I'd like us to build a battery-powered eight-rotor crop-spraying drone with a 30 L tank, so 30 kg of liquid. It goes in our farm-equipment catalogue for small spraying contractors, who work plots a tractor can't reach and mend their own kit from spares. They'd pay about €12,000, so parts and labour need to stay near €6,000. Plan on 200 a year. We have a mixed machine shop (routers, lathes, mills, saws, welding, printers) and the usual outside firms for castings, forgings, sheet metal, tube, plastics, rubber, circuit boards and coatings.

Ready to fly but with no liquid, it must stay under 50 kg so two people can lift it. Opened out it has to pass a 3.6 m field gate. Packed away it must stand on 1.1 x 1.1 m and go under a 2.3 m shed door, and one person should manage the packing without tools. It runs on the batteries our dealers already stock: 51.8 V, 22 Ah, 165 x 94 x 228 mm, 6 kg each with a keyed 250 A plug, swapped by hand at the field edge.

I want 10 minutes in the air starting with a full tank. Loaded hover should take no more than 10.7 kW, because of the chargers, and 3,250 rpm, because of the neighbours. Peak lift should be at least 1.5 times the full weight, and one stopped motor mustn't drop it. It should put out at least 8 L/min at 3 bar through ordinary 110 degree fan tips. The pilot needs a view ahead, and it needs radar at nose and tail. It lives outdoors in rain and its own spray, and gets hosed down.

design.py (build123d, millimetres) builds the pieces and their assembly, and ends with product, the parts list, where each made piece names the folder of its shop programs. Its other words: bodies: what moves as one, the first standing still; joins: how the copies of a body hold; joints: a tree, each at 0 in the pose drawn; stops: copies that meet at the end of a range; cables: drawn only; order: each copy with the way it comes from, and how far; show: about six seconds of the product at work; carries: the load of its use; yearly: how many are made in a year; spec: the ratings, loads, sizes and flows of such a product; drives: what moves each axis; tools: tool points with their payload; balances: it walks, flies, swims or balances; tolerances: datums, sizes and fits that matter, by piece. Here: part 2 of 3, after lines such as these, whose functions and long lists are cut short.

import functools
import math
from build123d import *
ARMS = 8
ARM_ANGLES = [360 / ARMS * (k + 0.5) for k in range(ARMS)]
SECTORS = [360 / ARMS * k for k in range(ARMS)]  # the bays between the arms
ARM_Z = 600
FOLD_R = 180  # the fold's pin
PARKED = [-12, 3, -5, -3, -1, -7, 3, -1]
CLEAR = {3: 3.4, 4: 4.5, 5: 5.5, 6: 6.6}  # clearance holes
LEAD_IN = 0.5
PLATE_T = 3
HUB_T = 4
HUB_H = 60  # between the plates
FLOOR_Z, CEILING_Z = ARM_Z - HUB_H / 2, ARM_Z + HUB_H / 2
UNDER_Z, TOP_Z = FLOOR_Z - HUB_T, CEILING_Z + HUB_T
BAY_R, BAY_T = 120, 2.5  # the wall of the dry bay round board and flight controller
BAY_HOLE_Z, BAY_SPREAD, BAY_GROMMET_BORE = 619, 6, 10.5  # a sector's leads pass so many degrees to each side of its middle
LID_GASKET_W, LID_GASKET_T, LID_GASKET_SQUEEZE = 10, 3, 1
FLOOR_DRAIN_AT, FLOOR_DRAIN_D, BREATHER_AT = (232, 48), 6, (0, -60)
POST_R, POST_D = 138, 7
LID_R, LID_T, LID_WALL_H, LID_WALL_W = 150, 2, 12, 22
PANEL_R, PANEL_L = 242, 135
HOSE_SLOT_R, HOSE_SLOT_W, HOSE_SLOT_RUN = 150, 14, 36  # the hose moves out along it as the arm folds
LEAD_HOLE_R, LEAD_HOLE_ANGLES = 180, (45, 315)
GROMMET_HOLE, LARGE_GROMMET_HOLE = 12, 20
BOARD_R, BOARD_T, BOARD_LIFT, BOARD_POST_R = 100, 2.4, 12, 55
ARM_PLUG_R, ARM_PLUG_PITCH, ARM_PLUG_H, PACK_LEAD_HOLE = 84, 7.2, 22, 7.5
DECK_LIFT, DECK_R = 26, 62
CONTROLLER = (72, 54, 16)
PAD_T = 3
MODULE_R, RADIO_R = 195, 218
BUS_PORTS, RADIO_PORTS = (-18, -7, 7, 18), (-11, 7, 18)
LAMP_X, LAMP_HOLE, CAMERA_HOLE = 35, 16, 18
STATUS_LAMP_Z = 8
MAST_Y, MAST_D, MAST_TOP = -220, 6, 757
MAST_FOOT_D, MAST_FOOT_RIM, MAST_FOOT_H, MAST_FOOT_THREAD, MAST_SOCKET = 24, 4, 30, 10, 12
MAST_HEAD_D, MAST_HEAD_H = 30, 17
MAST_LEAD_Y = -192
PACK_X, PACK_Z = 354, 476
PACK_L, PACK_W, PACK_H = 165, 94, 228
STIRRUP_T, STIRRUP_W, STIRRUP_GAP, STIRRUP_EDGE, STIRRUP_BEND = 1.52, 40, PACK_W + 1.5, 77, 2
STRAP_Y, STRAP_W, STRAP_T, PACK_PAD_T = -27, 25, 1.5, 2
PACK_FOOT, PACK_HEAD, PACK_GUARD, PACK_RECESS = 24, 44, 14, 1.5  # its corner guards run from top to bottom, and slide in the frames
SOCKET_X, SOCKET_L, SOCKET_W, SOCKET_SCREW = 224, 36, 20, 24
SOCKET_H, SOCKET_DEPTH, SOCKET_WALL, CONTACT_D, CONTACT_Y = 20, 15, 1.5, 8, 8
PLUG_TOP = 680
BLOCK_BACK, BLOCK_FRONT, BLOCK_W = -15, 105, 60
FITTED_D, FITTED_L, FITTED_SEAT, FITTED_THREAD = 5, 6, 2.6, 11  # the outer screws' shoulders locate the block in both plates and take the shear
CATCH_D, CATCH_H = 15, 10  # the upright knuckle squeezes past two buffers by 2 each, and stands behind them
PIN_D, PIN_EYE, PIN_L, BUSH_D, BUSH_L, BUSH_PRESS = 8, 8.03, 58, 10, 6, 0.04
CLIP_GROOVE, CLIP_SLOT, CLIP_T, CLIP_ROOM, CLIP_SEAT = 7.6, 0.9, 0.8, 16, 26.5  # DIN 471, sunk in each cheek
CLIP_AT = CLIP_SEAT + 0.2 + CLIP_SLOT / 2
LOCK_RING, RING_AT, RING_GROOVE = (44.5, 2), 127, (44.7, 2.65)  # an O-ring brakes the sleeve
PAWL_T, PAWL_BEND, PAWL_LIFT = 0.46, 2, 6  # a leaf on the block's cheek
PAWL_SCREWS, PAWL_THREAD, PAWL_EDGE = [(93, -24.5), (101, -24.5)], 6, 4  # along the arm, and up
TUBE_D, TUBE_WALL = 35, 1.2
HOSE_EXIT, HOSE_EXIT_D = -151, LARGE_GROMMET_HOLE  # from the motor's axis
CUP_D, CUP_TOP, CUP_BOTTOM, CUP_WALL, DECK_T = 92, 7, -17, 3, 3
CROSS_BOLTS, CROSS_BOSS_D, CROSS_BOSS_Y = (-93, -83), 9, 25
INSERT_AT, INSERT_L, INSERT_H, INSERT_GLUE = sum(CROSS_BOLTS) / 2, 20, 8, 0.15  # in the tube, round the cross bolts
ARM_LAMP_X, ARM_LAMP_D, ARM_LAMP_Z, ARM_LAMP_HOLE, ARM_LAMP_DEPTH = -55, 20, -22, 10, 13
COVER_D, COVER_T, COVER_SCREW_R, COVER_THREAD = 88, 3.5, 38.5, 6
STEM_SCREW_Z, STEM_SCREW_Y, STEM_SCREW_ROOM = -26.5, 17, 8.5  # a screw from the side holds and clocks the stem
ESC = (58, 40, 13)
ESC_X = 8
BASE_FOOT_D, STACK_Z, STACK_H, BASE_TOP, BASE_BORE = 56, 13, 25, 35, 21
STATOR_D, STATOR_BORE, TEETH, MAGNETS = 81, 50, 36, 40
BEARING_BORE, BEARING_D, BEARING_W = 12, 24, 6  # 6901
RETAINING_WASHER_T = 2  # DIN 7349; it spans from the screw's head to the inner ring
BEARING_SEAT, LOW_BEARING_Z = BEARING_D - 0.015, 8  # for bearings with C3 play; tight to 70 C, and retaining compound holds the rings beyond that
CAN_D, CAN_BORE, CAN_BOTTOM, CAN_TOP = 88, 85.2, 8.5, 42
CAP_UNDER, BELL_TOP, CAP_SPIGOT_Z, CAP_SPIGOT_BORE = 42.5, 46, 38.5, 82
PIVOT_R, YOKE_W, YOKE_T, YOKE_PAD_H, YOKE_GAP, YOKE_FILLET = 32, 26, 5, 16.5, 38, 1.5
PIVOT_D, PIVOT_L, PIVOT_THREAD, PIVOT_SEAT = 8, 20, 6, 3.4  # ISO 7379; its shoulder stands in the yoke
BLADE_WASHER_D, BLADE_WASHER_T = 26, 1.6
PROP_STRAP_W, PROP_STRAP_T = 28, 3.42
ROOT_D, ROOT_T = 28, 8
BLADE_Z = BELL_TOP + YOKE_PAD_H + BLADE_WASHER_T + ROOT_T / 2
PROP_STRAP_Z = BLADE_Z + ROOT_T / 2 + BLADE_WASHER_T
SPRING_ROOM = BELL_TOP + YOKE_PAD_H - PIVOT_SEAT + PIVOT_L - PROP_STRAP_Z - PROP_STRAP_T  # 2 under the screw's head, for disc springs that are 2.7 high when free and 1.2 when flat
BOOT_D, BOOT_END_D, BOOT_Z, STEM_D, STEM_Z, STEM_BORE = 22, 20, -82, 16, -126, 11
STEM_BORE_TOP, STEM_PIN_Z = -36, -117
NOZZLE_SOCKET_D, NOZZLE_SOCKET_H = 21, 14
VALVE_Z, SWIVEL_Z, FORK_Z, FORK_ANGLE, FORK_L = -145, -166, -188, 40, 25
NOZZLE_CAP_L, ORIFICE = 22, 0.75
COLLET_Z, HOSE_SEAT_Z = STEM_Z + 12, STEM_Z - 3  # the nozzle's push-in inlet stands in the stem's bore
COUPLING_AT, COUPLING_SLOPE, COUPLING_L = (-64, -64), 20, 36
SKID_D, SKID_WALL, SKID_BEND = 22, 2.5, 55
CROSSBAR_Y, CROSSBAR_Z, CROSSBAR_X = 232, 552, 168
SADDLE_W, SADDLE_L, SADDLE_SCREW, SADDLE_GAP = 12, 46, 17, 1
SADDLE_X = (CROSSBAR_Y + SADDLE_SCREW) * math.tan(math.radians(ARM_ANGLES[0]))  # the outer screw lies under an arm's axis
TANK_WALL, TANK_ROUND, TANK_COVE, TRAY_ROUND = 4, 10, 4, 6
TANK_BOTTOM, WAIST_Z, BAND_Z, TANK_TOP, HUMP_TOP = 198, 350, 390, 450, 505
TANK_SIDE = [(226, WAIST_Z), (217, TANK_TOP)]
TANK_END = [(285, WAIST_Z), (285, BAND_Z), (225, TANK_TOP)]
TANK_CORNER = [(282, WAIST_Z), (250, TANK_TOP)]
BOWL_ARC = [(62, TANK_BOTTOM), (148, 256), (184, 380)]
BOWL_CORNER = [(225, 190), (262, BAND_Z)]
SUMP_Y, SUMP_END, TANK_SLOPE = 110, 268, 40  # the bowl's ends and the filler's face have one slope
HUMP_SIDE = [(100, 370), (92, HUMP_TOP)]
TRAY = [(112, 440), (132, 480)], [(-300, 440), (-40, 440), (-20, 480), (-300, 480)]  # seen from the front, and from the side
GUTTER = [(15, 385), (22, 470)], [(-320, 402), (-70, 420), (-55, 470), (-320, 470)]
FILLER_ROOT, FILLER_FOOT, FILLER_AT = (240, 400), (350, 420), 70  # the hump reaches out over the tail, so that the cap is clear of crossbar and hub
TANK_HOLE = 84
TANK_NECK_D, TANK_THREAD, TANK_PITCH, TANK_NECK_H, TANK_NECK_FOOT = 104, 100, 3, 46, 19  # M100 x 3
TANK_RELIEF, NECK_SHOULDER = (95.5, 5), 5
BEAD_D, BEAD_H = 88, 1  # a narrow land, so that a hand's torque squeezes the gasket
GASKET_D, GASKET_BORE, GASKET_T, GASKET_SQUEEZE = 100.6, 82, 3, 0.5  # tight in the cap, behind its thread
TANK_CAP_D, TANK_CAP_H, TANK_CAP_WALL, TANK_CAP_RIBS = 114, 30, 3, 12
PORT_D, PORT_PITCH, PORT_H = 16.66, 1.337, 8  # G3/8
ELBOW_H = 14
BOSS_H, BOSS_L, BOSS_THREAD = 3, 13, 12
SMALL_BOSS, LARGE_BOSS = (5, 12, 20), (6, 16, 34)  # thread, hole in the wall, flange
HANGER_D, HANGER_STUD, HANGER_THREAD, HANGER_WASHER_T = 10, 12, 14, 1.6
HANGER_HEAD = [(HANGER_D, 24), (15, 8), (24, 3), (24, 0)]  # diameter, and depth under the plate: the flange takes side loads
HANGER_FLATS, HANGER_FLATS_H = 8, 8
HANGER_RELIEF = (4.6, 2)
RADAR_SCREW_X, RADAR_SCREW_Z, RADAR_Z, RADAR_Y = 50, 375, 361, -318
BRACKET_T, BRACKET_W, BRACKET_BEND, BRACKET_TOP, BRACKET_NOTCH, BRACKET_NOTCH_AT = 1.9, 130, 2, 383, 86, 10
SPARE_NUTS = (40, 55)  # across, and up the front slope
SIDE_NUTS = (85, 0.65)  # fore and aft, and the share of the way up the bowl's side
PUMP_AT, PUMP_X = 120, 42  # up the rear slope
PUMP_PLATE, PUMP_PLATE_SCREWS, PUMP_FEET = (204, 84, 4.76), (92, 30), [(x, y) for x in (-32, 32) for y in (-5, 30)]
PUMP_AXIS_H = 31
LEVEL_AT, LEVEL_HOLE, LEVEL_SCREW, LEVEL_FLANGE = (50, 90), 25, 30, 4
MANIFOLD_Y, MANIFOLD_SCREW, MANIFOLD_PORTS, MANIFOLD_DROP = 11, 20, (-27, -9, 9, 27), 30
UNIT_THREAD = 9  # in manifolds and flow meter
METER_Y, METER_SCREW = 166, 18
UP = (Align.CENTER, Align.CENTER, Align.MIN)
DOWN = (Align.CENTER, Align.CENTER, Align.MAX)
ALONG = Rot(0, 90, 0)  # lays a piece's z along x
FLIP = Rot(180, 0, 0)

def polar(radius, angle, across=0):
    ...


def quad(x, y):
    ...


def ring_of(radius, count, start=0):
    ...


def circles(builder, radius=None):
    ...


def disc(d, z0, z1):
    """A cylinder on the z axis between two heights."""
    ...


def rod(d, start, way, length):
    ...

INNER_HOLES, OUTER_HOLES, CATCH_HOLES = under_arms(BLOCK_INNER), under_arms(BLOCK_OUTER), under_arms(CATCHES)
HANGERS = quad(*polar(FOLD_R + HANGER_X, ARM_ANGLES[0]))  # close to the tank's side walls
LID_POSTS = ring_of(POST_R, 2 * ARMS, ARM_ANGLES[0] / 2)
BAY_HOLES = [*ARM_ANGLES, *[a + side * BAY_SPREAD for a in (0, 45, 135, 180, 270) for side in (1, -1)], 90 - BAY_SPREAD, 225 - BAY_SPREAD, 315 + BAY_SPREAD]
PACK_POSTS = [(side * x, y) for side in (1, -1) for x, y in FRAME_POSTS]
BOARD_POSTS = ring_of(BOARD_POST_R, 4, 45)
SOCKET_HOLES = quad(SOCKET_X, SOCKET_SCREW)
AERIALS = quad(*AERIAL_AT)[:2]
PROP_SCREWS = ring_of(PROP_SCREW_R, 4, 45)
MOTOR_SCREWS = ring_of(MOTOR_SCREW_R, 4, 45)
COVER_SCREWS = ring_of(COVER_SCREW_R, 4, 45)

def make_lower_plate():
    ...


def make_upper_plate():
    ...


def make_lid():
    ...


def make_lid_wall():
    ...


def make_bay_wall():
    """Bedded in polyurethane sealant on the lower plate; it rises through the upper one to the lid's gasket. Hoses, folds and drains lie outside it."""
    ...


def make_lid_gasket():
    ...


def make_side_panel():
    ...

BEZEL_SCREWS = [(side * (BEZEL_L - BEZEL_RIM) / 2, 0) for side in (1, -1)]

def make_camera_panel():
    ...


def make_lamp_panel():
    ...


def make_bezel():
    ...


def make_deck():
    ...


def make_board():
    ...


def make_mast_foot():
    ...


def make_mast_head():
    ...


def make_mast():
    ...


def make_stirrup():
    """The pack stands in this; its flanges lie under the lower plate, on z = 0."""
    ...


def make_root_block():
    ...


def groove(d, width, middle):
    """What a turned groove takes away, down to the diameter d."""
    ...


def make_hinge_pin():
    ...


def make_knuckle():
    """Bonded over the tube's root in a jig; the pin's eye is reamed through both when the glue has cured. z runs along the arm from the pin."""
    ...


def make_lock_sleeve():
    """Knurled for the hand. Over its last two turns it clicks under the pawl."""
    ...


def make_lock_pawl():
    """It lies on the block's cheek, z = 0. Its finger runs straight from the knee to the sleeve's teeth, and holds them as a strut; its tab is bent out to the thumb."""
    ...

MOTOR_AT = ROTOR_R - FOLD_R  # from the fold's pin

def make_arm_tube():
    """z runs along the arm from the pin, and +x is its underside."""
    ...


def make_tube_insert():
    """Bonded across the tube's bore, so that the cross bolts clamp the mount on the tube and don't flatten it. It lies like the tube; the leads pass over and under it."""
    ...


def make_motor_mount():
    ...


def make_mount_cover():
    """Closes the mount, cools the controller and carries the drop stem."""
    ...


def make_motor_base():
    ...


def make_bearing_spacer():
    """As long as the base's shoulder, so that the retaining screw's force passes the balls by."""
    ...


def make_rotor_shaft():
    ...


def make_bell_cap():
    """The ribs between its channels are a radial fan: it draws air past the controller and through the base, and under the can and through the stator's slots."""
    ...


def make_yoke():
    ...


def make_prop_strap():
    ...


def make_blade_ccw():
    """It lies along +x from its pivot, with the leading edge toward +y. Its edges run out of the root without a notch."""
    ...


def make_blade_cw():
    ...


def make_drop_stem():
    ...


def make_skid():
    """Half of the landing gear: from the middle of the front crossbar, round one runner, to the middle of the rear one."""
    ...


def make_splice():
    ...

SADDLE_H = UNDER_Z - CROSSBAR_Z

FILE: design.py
def make_saddle():
    """Half of a crossbar clamp. The tube's axis is z."""
    with BuildPart() as saddle:
        with BuildSketch() as outline:
            with Locations((0, SADDLE_GAP / 2)):
                Rectangle(SADDLE_L, SADDLE_H - SADDLE_GAP / 2, align=(Align.CENTER, Align.MIN))
            chamfer(outline.vertices().group_by(Axis.Y)[-1], 1)
            Circle(SKID_D / 2, mode=Mode.SUBTRACT)
        extrude(amount=SADDLE_W / 2, both=True)
        add([rod(CLEAR[5], (x, 0, 0), (0, 1, 0), SADDLE_H) for x in (-SADDLE_SCREW, SADDLE_SCREW)], mode=Mode.SUBTRACT)
    return saddle.part


# ================================================================ tank
def on_slope(start, angle, along):
    """A frame on one of the tank's rear faces: x across, y up the face, z out of it."""
    y, z = polar(along, angle)
    return Plane((0, start[0] + y, start[1] + z), x_dir=(-1, 0, 0), z_dir=(0, *polar(1, angle - 90)))


OUTLET = Plane((0, 0, TANK_BOTTOM), x_dir=(1, 0, 0), z_dir=(0, 0, -1)).location
FILLER = on_slope(FILLER_FOOT, 180 - TANK_SLOPE, FILLER_AT).location
PUMP_FACE = on_slope((SUMP_Y, TANK_BOTTOM), TANK_SLOPE, PUMP_AT).location
NOSE_FACE = Rot(0, 0, 180) * on_slope((SUMP_Y, TANK_BOTTOM), TANK_SLOPE, SPARE_NUTS[1]).location
RADAR_FACE = Plane((0, -TANK_END[0][0], RADAR_SCREW_Z), x_dir=(1, 0, 0), z_dir=(0, -1, 0)).location
HANGER_NUTS = [Pos(x, y, TANK_TOP) for x, y in HANGERS]
PUMP_NUTS = [PUMP_FACE * Pos(x, y) for x, y in quad(*PUMP_PLATE_SCREWS)]
ENDS = [Rot(0, 0, 0), Rot(0, 0, 180)]  # a radar looks out from the nose, and one from the tail
RADAR_NUTS = [end * RADAR_FACE * Pos(side * RADAR_SCREW_X, 0) for end in ENDS for side in (1, -1)]
LEVEL_PLACE = Pos(*LEVEL_AT, HUMP_TOP)
LEVEL_NUTS = [LEVEL_PLACE * Pos(0, side * LEVEL_SCREW) for side in (1, -1)]
BOWL_SIDE = Edge.make_three_point_arc(*[(x, 0, z) for x, z in BOWL_ARC])
SIDE_FACE = Plane(BOWL_SIDE @ SIDE_NUTS[1], x_dir=(0, 1, 0), z_dir=Vector(0, 1, 0).cross(BOWL_SIDE % SIDE_NUTS[1])).location
SMALL_NUTS = [*PUMP_NUTS, *RADAR_NUTS, *LEVEL_NUTS, *[NOSE_FACE * Pos(side * SPARE_NUTS[0], 0) for side in (1, -1)], *[end * SIDE_FACE * Pos(side * SIDE_NUTS[0], 0) for end in ENDS for side in (1, -1)]]
TANK_HOLES = ((SMALL_BOSS[1], SMALL_NUTS), (LARGE_BOSS[1], HANGER_NUTS), (LEVEL_HOLE, [LEVEL_PLACE]))


def both_sides(half):
    return [*half, *[(-u, z) for u, z in half[::-1]]]


def faceted(inset, radius, *views):
    """A body with round edges, given by its outlines from several sides (angle about z, outline), drawn in by inset."""
    with BuildPart() as body:
        for k, (angle, outline) in enumerate(views):
            with BuildSketch(Plane.XZ.rotated((0, 0, angle))):
                add(outline if isinstance(outline, Sketch) else Face(Wire.make_polygon(outline)))
                if inset:
                    offset(amount=-inset, kind=Kind.INTERSECTION)
            extrude(amount=400, both=True, mode=Mode.INTERSECT if k else Mode.ADD)
        fillet(body.edges(), radius - inset)
    return body.part


def creases(part):
    """The edges where two faces meet at an angle."""
    normals = {}
    for face in part.faces():
        for edge in face.edges().filter_by(lambda e: e.length > 0.001):
            normals.setdefault(edge, []).append(face.normal_at(edge @ 0.5))
    return [edge for edge, pair in normals.items() if pair[0].get_angle(pair[-1]) > 8]


@functools.cache
def tank_body(inset=0):
    with BuildSketch() as bowl:
        with BuildLine():
            right, left = ThreePointArc(*BOWL_ARC), ThreePointArc(*[(-x, z) for x, z in BOWL_ARC])
            Line(right @ 0, left @ 0)
            Line(right @ 1, left @ 1)
        make_face()
    slope = math.tan(math.radians(TANK_SLOPE))
    sump = [(SUMP_Y, TANK_BOTTOM), (SUMP_END, TANK_BOTTOM + (SUMP_END - SUMP_Y) * slope), (SUMP_END, BOWL_ARC[-1][1])]
    crest = FILLER_FOOT[0] - (HUMP_TOP - FILLER_FOOT[1]) / slope
    hump = [(0, FILLER_ROOT[1]), FILLER_ROOT, FILLER_FOOT, (crest, HUMP_TOP), (20, HUMP_TOP)]
    with BuildPart() as body:
        add(faceted(inset, TANK_ROUND, (0, both_sides(TANK_SIDE)), (90, both_sides(TANK_END)), (45, both_sides(TANK_CORNER)), (135, both_sides(TANK_CORNER))))
        add(faceted(inset, TANK_ROUND, (0, bowl.sketch), (90, both_sides(sump)), (45, both_sides(BOWL_CORNER)), (135, both_sides(BOWL_CORNER))))
        fillet(creases(body.part), TANK_COVE + inset)
        add(faceted(inset, TANK_ROUND, (0, both_sides(HUMP_SIDE)), (90, hump)))
        fillet(creases(body.part), TANK_COVE + inset)
        for side, profile in (TRAY, GUTTER):
            add(faceted(-inset, TRAY_ROUND, (0, both_sides(side)), (90, profile)), mode=Mode.SUBTRACT)
            fillet(creases(body.part), TRAY_ROUND + 0.5 - inset)
    return body.part


def make_tank():
    with BuildPart() as tank:
        add(tank_body())
        add(tank_body(TANK_WALL), mode=Mode.SUBTRACT)
        for d, places in ((TANK_HOLE, (OUTLET, FILLER)), *TANK_HOLES):
            add([disc(d, -2 * TANK_WALL, 1).moved(place) for place in places], mode=Mode.SUBTRACT)
    return tank.part


def make_tank_neck():
    """Spin-welded on each opening; its spigot stands in the hole."""
    with BuildPart() as neck:
        add([disc(TANK_HOLE - 0.4, -TANK_WALL, 0), disc(TANK_NECK_D, 0, TANK_NECK_FOOT), disc(TANK_THREAD, TANK_NECK_FOOT, TANK_NECK_H - BEAD_H)])
        chamfer(circles(neck)[-1], 2)
        add(disc(BEAD_D, TANK_NECK_H - BEAD_H, TANK_NECK_H))
        add([disc(TANK_HOLE - 8, -TANK_WALL, NECK_SHOULDER), disc(TANK_HOLE, NECK_SHOULDER, TANK_NECK_H)], mode=Mode.SUBTRACT)
        add(groove(*TANK_RELIEF, TANK_NECK_FOOT + TANK_RELIEF[1] / 2), mode=Mode.SUBTRACT)  # thread relief
    return neck.part


CAP_SEAT = TANK_NECK_H + GASKET_T - GASKET_SQUEEZE  # the cap's inner face, out from the tank's wall
CAP_SKIRT = TANK_CAP_H - TANK_CAP_WALL


def tank_cap_outside():
    with BuildPart() as outside:
        with Locations((0, 0, -CAP_SKIRT)):
            Cone(TANK_THREAD / 2 + TANK_CAP_WALL, TANK_THREAD / 2 + TANK_CAP_WALL - 0.5, TANK_CAP_H, align=UP)
        fillet(circles(outside)[-1], 2)
        with BuildSketch(Plane.XY.offset(-CAP_SKIRT)):
            with PolarLocations(TANK_CAP_D / 2 - 3, TANK_CAP_RIBS, 90 / TANK_CAP_RIBS):
                SlotOverall(6, 3)
        extrude(amount=CAP_SKIRT - 1, taper=1)
        Cone(PORT_D / 2 + TANK_CAP_WALL, PORT_D / 2 + TANK_CAP_WALL - 0.3, PORT_H, align=UP)
    return outside.part


def make_tank_cap():
    """z = 0 is its inner face, and its skirt hangs to -z."""
    with BuildPart() as cap:
        add(tank_cap_outside())
        add(disc(TANK_THREAD, -CAP_SKIRT, 0), mode=Mode.SUBTRACT)
        Hole(PORT_D / 2)
    return cap.part


def make_gasket():
    with BuildPart() as gasket:
        Cylinder(GASKET_D / 2, GASKET_T, align=UP)
        Hole(GASKET_BORE / 2)
    return gasket.part


HANGER_Z = TANK_TOP + BOSS_H + HANGER_WASHER_T
HANGER_L = UNDER_Z - HANGER_Z


def hanger_blank():
    with BuildPart() as hanger:
        with BuildSketch(Plane.XZ):
            Polygon((0, 0), (HANGER_D / 2, 0), *[(d / 2, HANGER_L - depth) for d, depth in HANGER_HEAD], (0, HANGER_L), align=None)
        revolve(axis=Axis.Z)
        add([disc(6, -HANGER_STUD, -HANGER_RELIEF[1]), disc(HANGER_RELIEF[0], -HANGER_STUD, 0)])  # M6 stud with its relief
        chamfer([circles(hanger)[0], circles(hanger)[-1]], 0.5)
        add(disc(6, HANGER_L - HANGER_THREAD, HANGER_L), mode=Mode.SUBTRACT)  # M6
    return hanger.part


def make_hanger():
    with BuildPart() as hanger:
        add(hanger_blank())
        with Locations(*[(0, side * (HANGER_FLATS + HANGER_D) / 2) for side in (1, -1)]):
            Box(2 * HANGER_D, HANGER_D, HANGER_FLATS_H, align=UP, mode=Mode.SUBTRACT)
    return hanger.part


PUMP_SCREWS = [(side * PUMP_X + x, y) for side in (1, -1) for x, y in PUMP_FEET]


def make_pump_plate():
    with BuildPart() as plate:
        with BuildSketch():
            RectangleRounded(*PUMP_PLATE[:2], 8)
            with Locations((PUMP_X, 0), (-PUMP_X, 0)):
                RectangleRounded(44, 60, 8, mode=Mode.SUBTRACT)
        extrude(amount=PUMP_PLATE[2])
        with Locations(*quad(*PUMP_PLATE_SCREWS)):
            Hole(CLEAR[5] / 2)
        with Locations(*PUMP_SCREWS):
            Hole(4 / 2)  # M4
    return plate.part


BRACKET_Y = -TANK_END[0][0] - BOSS_H
BRACKET_REACH, BRACKET_H = BRACKET_Y - RADAR_Y + 20, BRACKET_TOP - RADAR_Z + BRACKET_T
RADAR_HOLES = [(side * (BRACKET_W + BRACKET_NOTCH) / 4, RADAR_Y - BRACKET_Y) for side in (1, -1)]


def make_radar_bracket():
    """A forked shelf on z = 0, with its back on y = 0."""
    t = BRACKET_T
    with BuildPart() as bracket:
        with BuildSketch(Plane.YZ) as section:
            Polygon((0, 0), (0, BRACKET_H), (-t, BRACKET_H), (-t, t), (-BRACKET_REACH, t), (-BRACKET_REACH, 0), align=None)
            fillet(section.vertices().sort_by_distance((0, 0))[0], BRACKET_BEND + t)
            fillet(section.vertices().sort_by_distance((-t, t))[0], BRACKET_BEND)
        extrude(amount=BRACKET_W / 2, both=True)
        with BuildSketch():
            with Locations((0, -BRACKET_NOTCH_AT)):
                RectangleRounded(BRACKET_NOTCH, 60, 3, align=(Align.CENTER, Align.MAX))
            with Locations(*RADAR_HOLES):
                Circle(CLEAR[4] / 2)
        extrude(amount=t, mode=Mode.SUBTRACT)
        add([rod(CLEAR[5], (x, 0, RADAR_SCREW_Z - RADAR_Z + t), (0, -1, 0), t) for x in (RADAR_SCREW_X, -RADAR_SCREW_X)], mode=Mode.SUBTRACT)
    return bracket.part


# ================================================================ bought pieces
def make_screw(d, length, button=True):
    """ISO 7380 button head, or ISO 4762 socket cap."""
    head, high, key = (1.9 * d, 0.55 * d, {3: 2, 4: 2.5, 5: 3, 6: 4}[d]) if button else (1.5 * d + 1, d, d - 1)
    with BuildPart() as screw:
        with BuildSketch(Plane.XZ):
            crown = [(head / 2, 0.15 * high), (0.42 * head, 0.55 * high), (0.22 * head, high)] if button else [(head / 2, 0.9 * high), (0.45 * head, high)]
            Polygon((0, -length), (0.39 * d, -length), (d / 2, 0.12 * d - length), (d / 2, 0), (head / 2, 0), *crown, (0, high), align=None)
        revolve(axis=Axis.Z)
        with BuildSketch(Plane.XY.offset(high)):
            RegularPolygon(key / 2, 6, major_radius=False)
        extrude(amount=-0.55 * high, mode=Mode.SUBTRACT)
    return screw.part


def make_ring(outer, bore, height):
    with BuildPart() as ring:
        Cylinder(outer / 2, height, align=UP)
        Hole(bore / 2)
    return ring.part


def make_post(d, length, thread, depth):
    with BuildPart() as post:
        Cylinder(d / 2, length, align=UP)
        add([disc(thread, 0, depth), disc(thread, length - depth, length)], mode=Mode.SUBTRACT)
    return post.part


def make_deck_post():
    with BuildPart() as post:
        with BuildSketch():
            RegularPolygon(5.5 / 2, 6, major_radius=False)
        extrude(amount=DECK_LIFT)
        add(disc(3, -8, 0))
        add(disc(3, DECK_LIFT - 8, DECK_LIFT), mode=Mode.SUBTRACT)
    return post.part


def make_grommet(hole, bore):
    with BuildPart() as grommet:
        add(disc(hole + 4, 0, 2))
        fillet(circles(grommet)[-1], 1)
        add(disc(hole, -HUB_T, 0))
        with Locations((0, 0, -HUB_T)):
            Cone(hole / 2 - 0.6, hole / 2 + 0.7, 2.5, align=DOWN)
        Hole(bore / 2)
    return grommet.part


def make_oval_grommet():
    with BuildPart() as grommet:
        for more, z0, z1 in ((4, 0, 2), (0, -HUB_T, 0), (1.4, -HUB_T - 1.5, -HUB_T)):
            with BuildSketch(Plane.XY.offset(z0)):
                SlotCenterToCenter(HOSE_SLOT_RUN, HOSE_SLOT_W + more)
                SlotCenterToCenter(HOSE_SLOT_RUN, HOSE_SLOT_W - 4, mode=Mode.SUBTRACT)
            extrude(amount=z1 - z0)
    return grommet.part


def make_bent_grommet(tube, wall, bore):
    """As it sits, bent to a tube whose axis is x."""
    with BuildPart() as grommet:
        add(rod(LARGE_GROMMET_HOLE + 1.4, (0, 0, 0), (0, 0, -1), tube))
        with BuildSketch(Plane.YZ):
            Circle(tube / 2)
            Circle(tube / 2 - wall, mode=Mode.SUBTRACT)
        extrude(amount=tube, both=True, mode=Mode.SUBTRACT)
        add(rod(LARGE_GROMMET_HOLE, (0, 0, 0), (0, 0, -1), tube))
        with BuildSketch(Plane.YZ):
            Circle(tube / 2 + 1.2)
            Circle(tube / 2 - wall - 1.2, mode=Mode.SUBTRACT)
        extrude(amount=tube, both=True, mode=Mode.INTERSECT)
        add(disc(bore, -tube, 0), mode=Mode.SUBTRACT)
    return grommet.part


def make_breather():
    with BuildPart() as breather:  # keeps the dry bay at the air's pressure, for the barometer
        Cylinder(6, 0.4, align=UP)
    return breather.part


def make_circlip():
    inner = CLIP_GROOVE / 2
    with BuildPart() as clip:
        with BuildSketch():
            with Locations((0, 0.3)):
                Circle(inner + 1.2)
            with Locations((0, -0.6 * inner)):
                Rectangle(6.6, inner + 3.2, align=(Align.CENTER, Align.MAX))
            Circle(inner + 3.2, mode=Mode.INTERSECT)
            Circle(inner, mode=Mode.SUBTRACT)
            Rectangle(1.8, PIN_D, align=(Align.CENTER, Align.MAX), mode=Mode.SUBTRACT)
            with Locations((-2.1, -5.4), (2.1, -5.4)):
                Circle(0.6, mode=Mode.SUBTRACT)
        extrude(amount=CLIP_T)
    return clip.part


def make_lock_ring():
    with BuildPart() as ring:
        Torus(sum(LOCK_RING) / 2, LOCK_RING[1] / 2)
    return ring.part


def make_shoulder_screw(d, length, thread, stud, neck, head, key):
    """The shoulder stands on z = 0. neck and head: diameter and height."""
    with BuildPart() as screw:
        add([disc(thread, -stud, -neck[1]), disc(neck[0], -neck[1], 0), disc(d, 0, length), disc(head[0], length, length + head[1])])
        chamfer([circles(screw)[0], circles(screw)[-1]], 0.4)
        with BuildSketch(Plane.XY.offset(length + head[1])):
            RegularPolygon(key / 2, 6, major_radius=False)
        extrude(amount=-0.6 * head[1], mode=Mode.SUBTRACT)
    return screw.part


def make_disc_springs():
    """Three in series, as they sit."""
    inner, outer, t, h = 4.1, 8, 0.4, SPRING_ROOM / 3
    with BuildPart() as stack:
        with BuildSketch(Plane.XZ):
            Polygon((outer, 0), (outer, t), (inner + 0.3, h), (outer, 2 * h - t), (outer, 2 * h + t), (inner, 3 * h), (inner, 3 * h - t), (outer - 0.3, 2 * h), (inner, h + t), (inner, h - t), align=None)
        revolve(axis=Axis.Z)
    return stack.part


def make_stator():
    with BuildPart() as stator:
        with BuildSketch(Plane.XY.offset(STACK_Z)):
            Circle(STATOR_D / 2)
            with PolarLocations(STATOR_D / 2, TEETH, 180 / TEETH):
                Rectangle(6, 1.6, mode=Mode.SUBTRACT)
            Circle(STATOR_BORE / 2, mode=Mode.SUBTRACT)
        extrude(amount=STACK_H)
        with BuildSketch(Plane.XY.offset(STACK_Z - 3)):  # the coils' heads
            with PolarLocations(33.5, TEETH):
                Rectangle(8, 4.6)
        extrude(amount=STACK_H + 6)
    return stator.part


def make_magnet_can():
    with BuildPart() as can:
        add(disc(CAN_D, CAN_BOTTOM, CAN_TOP))
        Hole(CAN_BORE / 2)
        with BuildSketch(Plane.XY.offset(STACK_Z)):
            with PolarLocations(STATOR_D / 2 + 1.5, MAGNETS):
                Rectangle(2, 5)
        extrude(amount=STACK_H)
    return can.part


def make_module(length, width, height, sockets=()):
    """A sealed electronic unit; sockets: (side as an angle, place along it) for each plug."""
    with BuildPart() as module:
        with BuildSketch():
            RectangleRounded(length, width, 4)
        extrude(amount=height)
        chamfer(module.edges().group_by(Axis.Z)[-1], 1)
        for angle, along in sockets:
            with Locations(Location((*polar((width if angle % 180 else length) / 2, angle, along), height / 2), angle)):
                Box(6, 9, 6, mode=Mode.SUBTRACT)
    return module.part


def make_radio():
    with BuildPart() as radio:
        add(make_module(40, 54, 18, [(180, x) for x in RADIO_PORTS]))
        with Locations((0, 0, 18)):
            with GridLocations(6, 0, 6, 1):
                Box(2, 44, 7, align=UP)  # cooling fins
    return radio.part


def make_arm_lamp():
    with BuildPart() as lamp:
        add(disc(ARM_LAMP_D, -13, 0))
        fillet(circles(lamp)[0], 4)
        add(disc(ARM_LAMP_HOLE - 0.1, 0, 4))
    return lamp.part


def make_panel_lamp(face):
    with BuildPart() as lamp:
        add(disc(face, 0, 4))
        fillet(circles(lamp)[-1], 2.5)
        add(disc(LAMP_HOLE, -20, 0))
    return lamp.part


def make_panel_nut(thread):
    with BuildPart() as nut:
        with BuildSketch():
            RegularPolygon(thread / 2 + 1.5, 6, major_radius=False)
        extrude(amount=3)
        Hole(thread / 2)
    return nut.part


def make_camera():
    with BuildPart() as camera:
        with BuildSketch():
            RectangleRounded(30, 30, 4)
        extrude(amount=-24)
        add(disc(CAMERA_HOLE, 0, PLATE_T + 7))
        with Locations((0, 0, PLATE_T + 16)):
            Sphere(11, mode=Mode.SUBTRACT)
    return camera.part


def make_antenna():
    with BuildPart() as antenna:
        Cylinder(35, 15, align=UP)
        fillet(circles(antenna)[-1], 8)
        fillet(circles(antenna)[0], 5)
        add(rod(7, (0, 30, 7), (0, 1, 0), 10))
    return antenna.part


def make_aerial():
    with BuildPart() as aerial:
        add(disc(9, -52, 0))
        fillet(circles(aerial)[0], 3)
        add(disc(6.35, 0, 10))
    return aerial.part


def make_pack():
    with BuildPart() as pack:
        with BuildSketch():
            RectangleRounded(PACK_L, PACK_W, 6)
        extrude(amount=PACK_H)
        chamfer(pack.edges().group_by(Axis.Z)[0], 5)
        chamfer(pack.edges().group_by(Axis.Z)[-1], 2.5)
        for angle, depth, width in ((0, PACK_L, PACK_W), (90, PACK_W, PACK_L), (180, PACK_L, PACK_W), (270, PACK_W, PACK_L)):  # a sunk panel with sloping edges in each side
            with BuildSketch(Plane((*polar(depth / 2, angle), (PACK_FOOT + PACK_H - PACK_HEAD) / 2), x_dir=(*polar(1, angle + 90), 0), z_dir=(*polar(-1, angle), 0))):
                Rectangle(width - 2 * PACK_GUARD, PACK_H - PACK_FOOT - PACK_HEAD)
            extrude(amount=PACK_RECESS, taper=70, mode=Mode.SUBTRACT)
        with BuildSketch(Plane.XZ):  # carrying strap
            with Locations((0, PACK_H - 4)):
                Ellipse(PACK_L / 2 - 2, 52)
                Ellipse(PACK_L / 2 - 4, 49, mode=Mode.SUBTRACT)
            split(bisect_by=Plane.XZ.offset(-(PACK_H - 4)), keep=Keep.BOTTOM)
        extrude(amount=10, both=True)
    return pack.part


def make_pack_pad():
    with BuildPart() as pad:
        Box(STIRRUP_W, PACK_W - 8, PACK_PAD_T, align=DOWN)
    return pad.part


def make_pack_strap():
    under = PACK_PAD_T + STIRRUP_T
    with BuildPart() as strap:
        with BuildSketch(Plane.XZ):
            with Locations((0, (PACK_H - under) / 2)):
                RectangleRounded(PACK_L + 2 * STRAP_T, PACK_H + under + 2 * STRAP_T, 3 + STRAP_T)
                RectangleRounded(PACK_L, PACK_H + under, 3, mode=Mode.SUBTRACT)
        extrude(amount=STRAP_W / 2, both=True)
    return strap.part


def plug_nose(play):
    """Two cut corners on the minus side let the plug in one way only."""
    with BuildSketch() as nose:
        Rectangle(SOCKET_W - 2 * SOCKET_WALL - play, SOCKET_L - 2 * SOCKET_WALL - play)
        chamfer(nose.vertices().group_by(Axis.Y)[0], 5)
        fillet(nose.vertices().group_by(Axis.Y)[-1], 2)
    return nose.sketch


def contacts(z, length):
    return [rod(CONTACT_D, (0, side * CONTACT_Y, z), (0, 0, 1), length) for side in (1, -1)]


def make_pack_socket():
    """The airframe's half: its pins stand sunk in a shroud. z = 0 is the plate's underside."""
    with BuildPart() as socket:
        with BuildSketch():
            RectangleRounded(SOCKET_W, 2 * SOCKET_SCREW + 8, 3.5)
        extrude(amount=-5)
        with BuildSketch():
            RectangleRounded(SOCKET_W, SOCKET_L, 3.5)
        extrude(amount=SOCKET_H)
        with Locations((0, SOCKET_SCREW), (0, -SOCKET_SCREW)):
            Hole(3 / 2)
        extrude(Plane.XY.offset(SOCKET_H) * plug_nose(0), SOCKET_DEPTH, dir=(0, 0, -1), mode=Mode.SUBTRACT)
        add(contacts(SOCKET_H - SOCKET_DEPTH, SOCKET_DEPTH - 3))
    return socket.part

def make_pack_plug():
    """The pack's half, which is live: its contacts are sleeves deep in the insulating nose."""
    with BuildPart() as plug:
        with BuildSketch():
            RectangleRounded(SOCKET_W + 2, SOCKET_L + 2, 5)
        extrude(amount=PLUG_TOP - CEILING_Z - SOCKET_H)
        chamfer(plug.edges().group_by(Axis.Z)[-1], 2.5)
        extrude(plug_nose(0.3), SOCKET_DEPTH - 0.5, dir=(0, 0, -1))
        chamfer(plug.edges().group_by(Axis.Z)[0], LEAD_IN)
        add(contacts(-SOCKET_DEPTH, SOCKET_DEPTH), mode=Mode.SUBTRACT)
    return plug.part


def make_arm_plug():
    with BuildPart() as plug:
        with BuildSketch() as outline:
            Rectangle(8.2, 15.6)
            chamfer(outline.vertices().group_by(Axis.Y)[-1], 2.5)
        extrude(amount=ARM_PLUG_H)
        add([rod(4.3, (0, side * ARM_PLUG_PITCH / 2, 0), (0, 0, -1), BOARD_T + 1.5) for side in (1, -1)])
    return plug.part


def make_nozzle_body():
    """Socket for the stem, push-in inlet, anti-drip valve and Y piece."""
    with BuildPart() as body:
        add(disc(NOZZLE_SOCKET_D, STEM_Z - 4, STEM_Z + NOZZLE_SOCKET_H))
        add([disc(STEM_D + 0.1, STEM_Z, STEM_Z + NOZZLE_SOCKET_H), rod(CLEAR[3], (0, 0, STEM_PIN_Z), (1, 0, 0), NOZZLE_SOCKET_D)], mode=Mode.SUBTRACT)
        add([disc(STEM_BORE - 0.4, STEM_Z, COLLET_Z), disc(15, SWIVEL_Z, STEM_Z - 4), disc(20, SWIVEL_Z, SWIVEL_Z + 6), disc(26, FORK_Z + 2, SWIVEL_Z), disc(19, FORK_Z - 6, FORK_Z + 2)])
        chamfer(circles(body, 13), 2)
        with Locations((0, 0, SWIVEL_Z - 8)):
            Box(4, 31, 11)
        add([rod(18, (8, 0, VALVE_Z), (-1, 0, 0), 24), rod(29, (-15, 0, VALVE_Z), (-1, 0, 0), 16), rod(15, (-31, 0, VALVE_Z), (-1, 0, 0), 12)])
        with Locations(Location((-23, 0, VALVE_Z), (0, 90, 0))):
            with PolarLocations(14.5, 6):
                Box(4, 4, 14)
        for side in (1, -1):
            way = (0, *polar(1, side * FORK_ANGLE - 90))
            add(rod(18, (0, 0, FORK_Z), way, FORK_L + 6))
        for side in (1, -1):
            add(rod(4, (0, 0, FORK_Z), (0, *polar(1, side * FORK_ANGLE - 90)), FORK_L + 6), mode=Mode.SUBTRACT)
        add([disc(8.4, COLLET_Z - 10, COLLET_Z), disc(6.1, HOSE_SEAT_Z, COLLET_Z), disc(4.5, FORK_Z - 1, HOSE_SEAT_Z)], mode=Mode.SUBTRACT)
    return body.part


def make_hose_collet():
    """The inlet's cartridge: release collar, toothed collet and O-ring; teeth and ring close on the 6 mm hose."""
    with BuildPart() as collet:
        with BuildSketch(Plane.XZ):
            Polygon((3.05, 2), (3.05, -4), (2.85, -5), (3.05, -5), (3.05, -10), (4.2, -10), (4.2, 0.5), (5, 0.5), (5, 2), align=None)
            with Locations((3.45, -8.5)):
                Circle(0.6)
        revolve(axis=Axis.Z)
    return collet.part


def make_nozzle_cap():
    with BuildPart() as cap:
        add([disc(28, 0, 14), disc(24, 14, NOZZLE_CAP_L)])
        chamfer([circles(cap)[0], circles(cap)[-1]], 1.5)
        with Locations((0, 0, 2)):
            Box(3.5, 35, 17, align=UP)
        add([disc(18, 0, 11), disc(15, 11, 13), disc(11, 13, NOZZLE_CAP_L)], mode=Mode.SUBTRACT)
    return cap.part


def make_spray_tip():
    with BuildPart() as tip:
        add([disc(15, 11, 13), disc(11, 13, NOZZLE_CAP_L + 4)])
        fillet(circles(tip)[-1], 2)
        Hole(ORIFICE / 2)
        with Locations((0, 0, NOZZLE_CAP_L + 4)):
            Box(12, 1.2, 3, mode=Mode.SUBTRACT)
    return tip.part


def make_coupling():
    end = COUPLING_L / 2 - 3
    with BuildPart() as coupling:
        add([disc(13.5, -end, -3), disc(10.5, -3, 3), disc(12, 3, end)])
        add([disc(8.1, -end, 0), disc(6.1, 0, end)], mode=Mode.SUBTRACT)
    return coupling.part


def make_outlet_elbow():
    with BuildPart() as elbow:
        with BuildSketch():
            RegularPolygon(10, 6, major_radius=False)
        extrude(amount=4)
        add([disc(PORT_D, -PORT_H, 0), disc(18, 4, ELBOW_H)])
        add(rod(16, (-10, 0, ELBOW_H), (1, 0, 0), 20))
        add([rod(18, (x, 9.5, ELBOW_H), (0, -1, 0), 38) for x in (-10.5, 10.5)])
        add([disc(9, -PORT_H, ELBOW_H), rod(8, (-10.5, 0, ELBOW_H), (1, 0, 0), 21), *[rod(12.1, (x, 2, ELBOW_H), (0, -1, 0), 40) for x in (-10.5, 10.5)]], mode=Mode.SUBTRACT)
    return elbow.part


def make_vent():
    with BuildPart() as vent:
        with BuildSketch():
            RegularPolygon(10, 6, major_radius=False)
        extrude(amount=6)
        add(disc(PORT_D, -8, 0))
        Hole(1.5)
    return vent.part


def make_strainer():
    """A mesh basket, shut in between the neck's inner shoulder and the cap's gasket."""
    rim = CAP_SEAT - GASKET_T - NECK_SHOULDER
    with BuildPart() as strainer:
        add([disc(TANK_HOLE - 0.2, 0, rim), disc(TANK_HOLE - 9, -16, 0)])
        add([disc(TANK_HOLE - 11, -15, 1), disc(TANK_HOLE - 3, 1, rim)], mode=Mode.SUBTRACT)
        with Locations((0, 0, -16)):
            with GridLocations(9, 9, 6, 6):
                Box(6, 6, 4, mode=Mode.SUBTRACT)
    return strainer.part


def make_tank_boss(thread, hole, flange):
    """Its flange is welded all round to the wall, z = 0; the thread is blind, so no liquid reaches it."""
    with BuildPart() as boss:
        add([disc(flange, 0, BOSS_H), disc(hole - 0.2, -BOSS_L, 0)])
        chamfer([circles(boss)[0], circles(boss)[-1]], 1)
        add(disc(thread, BOSS_H - BOSS_THREAD, BOSS_H), mode=Mode.SUBTRACT)
    return boss.part


def make_pump():
    """It stands on z = 0, with its head toward -y."""
    h = PUMP_AXIS_H
    with BuildPart() as pump:
        with BuildSketch(Plane.XZ.offset(62)):
            with Locations((0, h)):
                RectangleRounded(52, 52, 10)
        extrude(amount=-44)
        add([rod(48, (0, -18, h), (0, 1, 0), 52), rod(18, (0, -62, h), (0, -1, 0), 14)])
        with BuildSketch():
            with Locations((0, 12.5)):
                RectangleRounded(74, 47, 5)
        extrude(amount=5)
        with Locations((0, 10, 5)):
            Box(26, 36, 8, align=UP)
        add([rod(14, (0, -45, h), (0, 0, 1), 34), rod(15, (0, -53, h + 35), (0, 1, 0), 28)])
        with Locations(*PUMP_FEET):
            Hole(CLEAR[4] / 2, 6)
        add([rod(8.1, (0, 34, h), (0, -1, 0), 50), rod(12.1, (0, -76, h), (0, 1, 0), 18), rod(8.1, (0, -25, h + 35), (0, -1, 0), 16)], mode=Mode.SUBTRACT)
    return pump.part


def make_pump_rotor():
    with BuildPart() as rotor:
        add(rod(46, (0, 34.5, 0), (0, 1, 0), 26))
        chamfer(rotor.edges().sort_by(Axis.Y)[-1], 2)
        add(rod(8, (0, 35, 0), (0, -1, 0), 51))
        add([rod(7, (x, 61, z), (0, -1, 0), 4) for x, z in ring_of(14, 6)], mode=Mode.SUBTRACT)
    return rotor.part


def make_manifold():
    with BuildPart() as manifold:
        Box(76, 16, MANIFOLD_DROP + 8, align=DOWN)
        fillet(manifold.edges().filter_by(Axis.X).group_by(Axis.Z)[0], 5)
        add([rod(14, (x, 0, -MANIFOLD_DROP), (0, 1, 0), 13) for x in MANIFOLD_PORTS])
        add(rod(14, (0, 0, -12), (1, 0, 0), 44))
        add([rod(8.1, (x, -3, -MANIFOLD_DROP), (0, 1, 0), 20) for x in MANIFOLD_PORTS], mode=Mode.SUBTRACT)
        add([rod(6, (-31, 0, -MANIFOLD_DROP), (1, 0, 0), 62), rod(6, (31, 0, -MANIFOLD_DROP), (0, 0, 1), 19), rod(8.1, (28, 0, -12), (1, 0, 0), 20)], mode=Mode.SUBTRACT)
        add([rod(4, (x, 0, 0), (0, 0, -1), UNIT_THREAD) for x in (MANIFOLD_SCREW, -MANIFOLD_SCREW)], mode=Mode.SUBTRACT)
    return manifold.part


def make_flow_meter():
    with BuildPart() as meter:
        with BuildSketch():
            RectangleRounded(48, 44, 6)
        extrude(amount=-24)
        add([rod(15, (-36, y, -12), (1, 0, 0), 72) for y in (-11, 11)])
        add([rod(19, (0, y, -24), (0, 0, -1), 3) for y in (-11, 11)])  # the lids of its two vane wheels
        add([rod(8.1, (-36, y, -12), (1, 0, 0), 72) for y in (-11, 11)], mode=Mode.SUBTRACT)
        add([rod(4, (x, 0, 0), (0, 0, -1), UNIT_THREAD) for x in (METER_SCREW, -METER_SCREW)], mode=Mode.SUBTRACT)
    return meter.part


def make_level_sensor():
    with BuildPart() as sensor:
        with BuildSketch(Plane.XY.offset(BOSS_H)):
            SlotCenterToCenter(2 * LEVEL_SCREW, 16, rotation=90)
            with Locations((0, LEVEL_SCREW), (0, -LEVEL_SCREW)):
                Circle(CLEAR[5] / 2, mode=Mode.SUBTRACT)
        extrude(amount=LEVEL_FLANGE)
        add([disc(38, 0, 12), disc(LEVEL_HOLE, -8, 0), disc(8, -280, -8), disc(23, -270, -245)])
        fillet(circles(sensor)[-1], 3)
    return sensor.part


def make_radar():
    with BuildPart() as radar:
        with BuildSketch():
            RectangleRounded(BRACKET_W, 46, 4)
        extrude(amount=7)
        with BuildSketch():
            RectangleRounded(BRACKET_NOTCH - 3, 38, 6)
        extrude(amount=-19, taper=4)
        fillet(radar.edges().group_by(Axis.Z)[0], 3)
        with Locations(*[(x, 0) for x, _ in RADAR_HOLES]):
            Hole(4 / 2)
    return radar.part


# ================================================================ places
ROOTS = [Rot(0, 0, a) * Pos(FOLD_R, 0, ARM_Z) for a in ARM_ANGLES]
MOTORS = [root * Pos(MOTOR_AT, 0, 0) for root in ROOTS]
ROTORS = [motor * Rot(0, 0, 90 + a) for motor, a in zip(MOTORS, PARKED)]
BLADES = [rotor * Rot(0, 0, a) * Pos(PIVOT_R, 0, 0) for rotor in ROTORS for a in (0, 180)]
SPIN = [1 if k % 2 else -1 for k in range(ARMS)]  # anticlockwise from above is +1
NOZZLES = [motor * Pos(0, 0, FORK_Z) * Rot(180 + side * FORK_ANGLE, 0, 0) * Pos(0, 0, FORK_L - 5) for motor in MOTORS for side in (1, -1)]
PANELS = {a: Plane((*polar(PANEL_R, a), ARM_Z), x_dir=(*polar(1, a + 90), 0), z_dir=(*polar(1, a), 0)).location for a in SECTORS}
FRONT, STATUS = PANELS[270], PANELS[315] * Pos(0, STATUS_LAMP_Z)
LAMPS = [FRONT * Pos(x, 0) for x in (LAMP_X, -LAMP_X)]
BOARD_Z = FLOOR_Z + BOARD_LIFT
DECK_Z = BOARD_Z + BOARD_T + DECK_LIFT
CONTROLLER_Z = DECK_Z + PLATE_T + PAD_T
LID_Z = TOP_Z + LID_WALL_H
PUMP_SEAT = PUMP_FACE * Pos(0, 0, BOSS_H + PUMP_PLATE[2])
PUMPS = [PUMP_SEAT * Pos(side * PUMP_X, 0) for side in (1, -1)]
MANIFOLDS = [Rot(0, 0, a) * Pos(0, MANIFOLD_Y, UNDER_Z) for a in (0, 180)]
SADDLES = [Pos(x, y, CROSSBAR_Z) * Rot(a, 0, 0) * Plane.YZ.location for a in (0, 180) for x, y in quad(SADDLE_X, CROSSBAR_Y)]
NECKS = [OUTLET, FILLER]
PACKS = [end * Pos(PACK_X, 0, PACK_Z) for end in ENDS]  # one pack fits both frames, turned round
SOCKETS = [end * Pos(SOCKET_X, 0, CEILING_Z) for end in ENDS]
PAWLS = [root * Pos(0, -BLOCK_W / 2, 0) * Rot(90, 0, 0) for root in ROOTS]
SPLICES = [end * Pos(0, CROSSBAR_Y, CROSSBAR_Z) * ALONG for end in ENDS]
BRACKET = Pos(0, BRACKET_Y, RADAR_Z - BRACKET_T)
POWER_MODULE, BUS_HUB, RADIO = (Rot(0, 0, a) * Pos(r, 0, FLOOR_Z) for a, r in ((135, MODULE_R), (225, MODULE_R), (90, RADIO_R)))

if __name__ == "__main__":
    skid, saddle, stirrup, panel = make_skid(), make_saddle(), make_stirrup(), make_side_panel()
    block, knuckle, sleeve, tube, insert = make_root_block(), make_knuckle(), make_lock_sleeve(), make_arm_tube(), make_tube_insert()
    mount, cover, base, shaft, bell_cap = make_motor_mount(), make_mount_cover(), make_motor_base(), make_rotor_shaft(), make_bell_cap()
    yoke, prop_strap, blade_ccw, blade_cw, stem = make_yoke(), make_prop_strap(), make_blade_ccw(), make_blade_cw(), make_drop_stem()
    neck, tank_cap, gasket, hanger, splice = make_tank_neck(), make_tank_cap(), make_gasket(), make_hanger(), make_splice()
    m3x5, m3x8, m4x8, m4x10, m4x12, m4x20, m4x25 = (make_screw(*size) for size in ((3, 5), (3, 8), (4, 8), (4, 10), (4, 12), (4, 20), (4, 25)))
    m5x12, m5x16, m5x40 = (make_screw(5, length) for length in (12, 16, 40))
    m4x14, m4x50, m6x20 = (make_screw(*size, button=False) for size in ((4, 14), (4, 50), (6, 20)))
    pivot_screw, fitted_screw = make_shoulder_screw(PIVOT_D, PIVOT_L, PIVOT_THREAD, 11, (4.58, 2.6), (13, 5.5), 4), make_shoulder_screw(FITTED_D - 0.03, FITTED_L, 4, 8, (3, 2), (9, 2.5), 2.5)
    post, board_post, deck_post = make_post(POST_D, HUB_H, 4, 12), make_ring(6, 3, BOARD_LIFT), make_deck_post()
    large_grommet, oval_grommet = make_grommet(LARGE_GROMMET_HOLE, 15), make_oval_grommet()
    hose_grommet, bay_grommet = make_bent_grommet(TUBE_D, TUBE_WALL, 15), make_bent_grommet(2 * BAY_R, BAY_T, BAY_GROMMET_BORE)
    pin, bush, circlip, lock_ring = make_hinge_pin(), make_ring(BUSH_D + BUSH_PRESS, PIN_D + 0.04, BUSH_L), make_circlip(), make_lock_ring()
    catch, spacer, disc_springs, pawl = make_ring(CATCH_D, 4.2, CATCH_H), make_bearing_spacer(), make_disc_springs(), make_lock_pawl()
    inner_ring, outer_ring = make_ring(15.8, BEARING_BORE, BEARING_W), make_ring(BEARING_D, 16.2, BEARING_W)
    retaining_washer, hanger_washer, blade_washer = make_ring(15, 5.3, RETAINING_WASHER_T), make_ring(18, 6.4, HANGER_WASHER_T), make_ring(BLADE_WASHER_D, PIVOT_D + 0.2, BLADE_WASHER_T)
    stator, can, esc, arm_lamp, arm_plug = make_stator(), make_magnet_can(), make_module(*ESC), make_arm_lamp(), make_arm_plug()
    nozzle_body, nozzle_cap, tip, collet, coupling = make_nozzle_body(), make_nozzle_cap(), make_spray_tip(), make_hose_collet(), make_coupling()
    pack, pack_strap, pack_socket, pack_plug = make_pack(), make_pack_strap(), make_pack_socket(), make_pack_plug()
    head_lamp, lamp_nut, aerial, aerial_nut = make_panel_lamp(20), make_panel_nut(LAMP_HOLE), make_aerial(), make_panel_nut(6.35)
    pump, pump_rotor, manifold, strainer = make_pump(), make_pump_rotor(), make_manifold(), make_strainer()
    small_boss, large_boss = make_tank_boss(*SMALL_BOSS), make_tank_boss(*LARGE_BOSS)
    bracket, radar, pack_pad = make_radar_bracket(), make_radar(), make_pack_pad()
    bearings = [motor * Pos(0, 0, z) for motor in MOTORS for z in (LOW_BEARING_Z, BASE_TOP - BEARING_W)]

    assembly = Compound(children=[
        Pos(0, 0, UNDER_Z) * make_lower_plate(),  # Lower plate-1
        Pos(0, 0, CEILING_Z) * make_upper_plate(),  # Upper plate-1
        Pos(0, 0, TOP_Z) * make_lid_wall(),  # Lid wall-1
        Pos(0, 0, LID_Z) * make_lid(),  # Lid-1
        Pos(0, 0, LID_Z - LID_GASKET_T) * make_lid_gasket(),  # Lid gasket-1
        Pos(0, 0, FLOOR_Z) * make_bay_wall(),  # Bay wall-1
        *[Pos(0, 0, BAY_HOLE_Z) * Rot(0, 0, a) * Rot(0, -90, 0) * bay_grommet for a in BAY_HOLES],  # Bay grommet
        Pos(*BREATHER_AT, FLOOR_Z) * make_breather(),  # Breather-1
        *[PANELS[a] * panel for a in SECTORS[:6]],  # Side panel
        FRONT * make_camera_panel(),  # Camera panel-1
        PANELS[315] * make_lamp_panel(),  # Lamp panel-1
        *[Pos(x, y, FLOOR_Z) * post for x, y in LID_POSTS + PACK_POSTS],  # Post
        *[Pos(x, y, UNDER_Z - STIRRUP_T * (abs(x) == PACK_X)) * FLIP * m4x12 for x, y in INNER_HOLES + LID_POSTS + PACK_POSTS],  # Lower screw, thread lock
        *[Pos(x, y, TOP_Z) * m4x12 for x, y in PACK_POSTS],  # Upper screw, thread lock
        *[Pos(x, y, ARM_Z) * side * Pos(0, 0, TOP_Z - ARM_Z - FITTED_L) * fitted_screw for side in (FLIP, Pos()) for x, y in OUTER_HOLES],  # Block screw, thread lock
        *[Pos(x, y, TOP_Z) * catch for x, y in CATCH_HOLES],  # Fold catch
        *[Pos(x, y, TOP_Z + CATCH_H) * m4x20 for x, y in CATCH_HOLES],  # Catch screw, thread lock
        *[Pos(x, y, LID_Z + LID_T) * m4x25 for x, y in LID_POSTS],  # Lid screw
        *[Rot(0, 0, a) * Pos(HOSE_SLOT_R, 0, FLOOR_Z) * oval_grommet for a in ARM_ANGLES],  # Oval grommet
        Pos(0, MAST_LEAD_Y, TOP_Z) * make_grommet(GROMMET_HOLE, 8),  # Grommet-1
        *[Pos(*polar(LEAD_HOLE_R, a), FLOOR_Z) * large_grommet for a in LEAD_HOLE_ANGLES],  # Large grommet
        *[Pos(x, y, FLOOR_Z) * board_post for x, y in BOARD_POSTS],  # Board post
        Pos(0, 0, BOARD_Z) * make_board(),  # Distribution board-1
        *[Rot(0, 0, a) * Pos(ARM_PLUG_R, 0, BOARD_Z + BOARD_T) * arm_plug for a in ARM_ANGLES],  # Arm plug
        *[Pos(x, y, BOARD_Z + BOARD_T) * deck_post for x, y in BOARD_POSTS],  # Deck post
        Pos(0, 0, DECK_Z) * make_deck(),  # Deck-1
        *[Pos(x, y, UNDER_Z) * FLIP * m3x8 for x, y in BOARD_POSTS],  # Board screw
        *[Pos(x, y, DECK_Z + PLATE_T) * m3x8 for x, y in BOARD_POSTS],  # Deck screw
        Pos(0, 0, DECK_Z + PLATE_T) * make_module(CONTROLLER[0] - 6, CONTROLLER[1] - 6, PAD_T),  # Damping pad-1
        Pos(0, 0, CONTROLLER_Z) * make_module(*CONTROLLER, [(a, y) for a in (0, 90, 180, 270) for y in (-12, 12)]),  # Flight controller-1
        POWER_MODULE * make_module(52, 36, 14, [(180, -8), (180, 8), (90, 0)]),  # Power module-1
        BUS_HUB * make_module(56, 50, 14, [(180, y) for y in BUS_PORTS]),  # Bus hub-1
        RADIO * make_radio(),  # Radio-1
        *[Pos(x, y, UNDER_Z) * aerial for x, y in AERIALS],  # Aerial
        *[Pos(x, y, FLOOR_Z) * aerial_nut for x, y in AERIALS],  # Aerial nut
        FRONT * Pos(0, 0, PLATE_T) * make_bezel(),  # Bezel-1
        *[FRONT * Pos(x, y) * FLIP * m3x8 for x, y in BEZEL_SCREWS],  # Bezel screw
        FRONT * make_camera(),  # Camera-1
        FRONT * Pos(0, 0, PLATE_T) * make_ring(25, CAMERA_HOLE, 6),  # Camera ring-1
        *[place * Pos(0, 0, PLATE_T) * head_lamp for place in LAMPS],  # Head lamp
        STATUS * Pos(0, 0, PLATE_T) * make_panel_lamp(27),  # Status lamp-1
        *[place * FLIP * lamp_nut for place in (*LAMPS, STATUS)],  # Lamp nut
        Pos(0, MAST_Y, TOP_Z) * make_mast_foot(),  # Mast foot-1
        Pos(0, MAST_Y, CEILING_Z) * FLIP * m4x12,  # Mast screw-1
        Pos(0, MAST_Y, TOP_Z + MAST_FOOT_H - MAST_SOCKET) * make_mast(),  # Mast-1
        Pos(0, MAST_Y, MAST_TOP - MAST_HEAD_H) * make_mast_head(),  # Mast head-1
        Pos(0, MAST_Y, MAST_TOP) * make_antenna(),  # Antenna-1
        *[Pos(side * PACK_X, 0, UNDER_Z) * stirrup for side in (1, -1)],  # Stirrup
        *[place * pack_pad for place in PACKS],  # Stirrup pad
        *[place * pack for place in PACKS],  # Battery
        *[place * Pos(0, STRAP_Y) * pack_strap for place in PACKS],  # Battery strap
        *[place * pack_socket for place in SOCKETS],  # Battery socket
        *[Pos(x, y, TOP_Z) * m3x8 for x, y in SOCKET_HOLES],  # Socket screw
        *[place * Pos(0, 0, SOCKET_H) * pack_plug for place in SOCKETS],  # Battery plug
        *[root * block for root in ROOTS],  # Root block
        *[root * Rot(side * 90, 0, 0) * Pos(0, 0, CLIP_SEAT - BUSH_L) * bush for root in ROOTS for side in (1, -1)],  # Hinge bush
        *[root * Rot(90, 0, 0) * pin for root in ROOTS],  # Hinge pin
        *[root * Rot(side * 90, 0, 0) * Pos(0, 0, CLIP_AT - CLIP_T / 2) * circlip for root in ROOTS for side in (1, -1)],  # Hinge circlip
        *[root * ALONG * knuckle for root in ROOTS],  # Knuckle
        *[root * Pos(RING_AT, 0, 0) * ALONG * lock_ring for root in ROOTS],  # Lock O-ring
        *[root * Pos(BLOCK_FRONT, 0, 0) * ALONG * sleeve for root in ROOTS],  # Lock sleeve
        *[place * pawl for place in PAWLS],  # Lock pawl
        *[place * Pos(x, y, PAWL_T) * m3x5 for place in PAWLS for x, y in PAWL_SCREWS],  # Pawl screw, thread lock
        *[root * ALONG * tube for root in ROOTS],  # Arm tube
        *[motor * Pos(INSERT_AT, 0, 0) * ALONG * insert for motor in MOTORS],  # Tube insert
        *[motor * Pos(HOSE_EXIT, 0, 0) * hose_grommet for motor in MOTORS],  # Hose grommet
        *[motor * mount for motor in MOTORS],  # Motor mount
        *[motor * Pos(x, -CROSS_BOSS_Y, 0) * Rot(90, 0, 0) * m4x50 for motor in MOTORS for x in CROSS_BOLTS],  # Cross bolt
        *[motor * Pos(ARM_LAMP_X, 0, ARM_LAMP_Z) * arm_lamp for motor in MOTORS],  # Arm lamp
        *[motor * Pos(ESC_X, 0, CUP_BOTTOM) * esc for motor in MOTORS],  # Motor controller
        *[motor * cover for motor in MOTORS],  # Mount cover
        *[motor * Pos(x, y, CUP_BOTTOM - COVER_T) * FLIP * m3x8 for motor in MOTORS for x, y in COVER_SCREWS],  # Cover screw
        *[motor * base for motor in MOTORS],  # Motor base
        *[motor * Pos(x, y, CUP_TOP - DECK_T) * FLIP * m4x10 for motor in MOTORS for x, y in MOTOR_SCREWS],  # Motor screw, thread lock
        *[motor * stator for motor in MOTORS],  # Stator
        *[place * outer_ring for place in bearings],  # Bearing outer ring
        *[place * inner_ring for place in bearings],  # Bearing inner ring
        *[rotor * shaft for rotor in ROTORS],  # Rotor shaft
        *[rotor * Pos(0, 0, LOW_BEARING_Z + BEARING_W) * spacer for rotor in ROTORS],  # Bearing spacer
        *[rotor * Pos(0, 0, LOW_BEARING_Z - RETAINING_WASHER_T) * retaining_washer for rotor in ROTORS],  # Retaining washer
        *[rotor * Pos(0, 0, LOW_BEARING_Z - RETAINING_WASHER_T) * FLIP * m5x12 for rotor in ROTORS],  # Retaining screw, thread lock
        *[rotor * can for rotor in ROTORS],  # Magnet can
        *[rotor * bell_cap for rotor in ROTORS],  # Bell cap
        *[rotor * Pos(0, 0, BELL_TOP) * yoke for rotor in ROTORS],  # Yoke
        *[rotor * Pos(x, y, BELL_TOP + YOKE_T) * m4x14 for rotor in ROTORS for x, y in PROP_SCREWS],  # Yoke screw, thread lock
        *[place * Pos(0, 0, z) * blade_washer for place in BLADES for z in (BELL_TOP + YOKE_PAD_H, BLADE_Z + ROOT_T / 2)],  # Pivot washer
        *[place * Pos(0, 0, BLADE_Z) * blade_cw for k, place in enumerate(BLADES) if SPIN[k // 2] < 0],  # Propeller blade CW
        *[place * Pos(0, 0, BLADE_Z) * blade_ccw for k, place in enumerate(BLADES) if SPIN[k // 2] > 0],  # Propeller blade CCW
        *[rotor * Pos(0, 0, PROP_STRAP_Z) * prop_strap for rotor in ROTORS],  # Pivot strap
        *[place * Pos(0, 0, PROP_STRAP_Z + PROP_STRAP_T) * disc_springs for place in BLADES],  # Pivot spring
        *[place * Pos(0, 0, BELL_TOP + YOKE_PAD_H - PIVOT_SEAT) * pivot_screw for place in BLADES],  # Pivot screw, thread lock
        *[motor * stem for motor in MOTORS],  # Drop stem
        *[motor * Pos(0, STEM_SCREW_Y, STEM_SCREW_Z) * Rot(-90, 0, 0) * m4x20 for motor in MOTORS],  # Stem screw
        *[motor * nozzle_body for motor in MOTORS],  # Nozzle body
        *[motor * Pos(0, 0, COLLET_Z) * collet for motor in MOTORS],  # Hose collet
        *[motor * Pos(NOZZLE_SOCKET_D / 2, 0, STEM_PIN_Z) * ALONG * m3x5 for motor in MOTORS],  # Nozzle screw
        *[place * nozzle_cap for place in NOZZLES],  # Nozzle cap
        *[place * tip for place in NOZZLES],  # Spray tip
        *[motor * Pos(COUPLING_AT[0], 0, COUPLING_AT[1]) * Rot(0, 90 + COUPLING_SLOPE, 0) * coupling for motor in MOTORS],  # Hose coupling
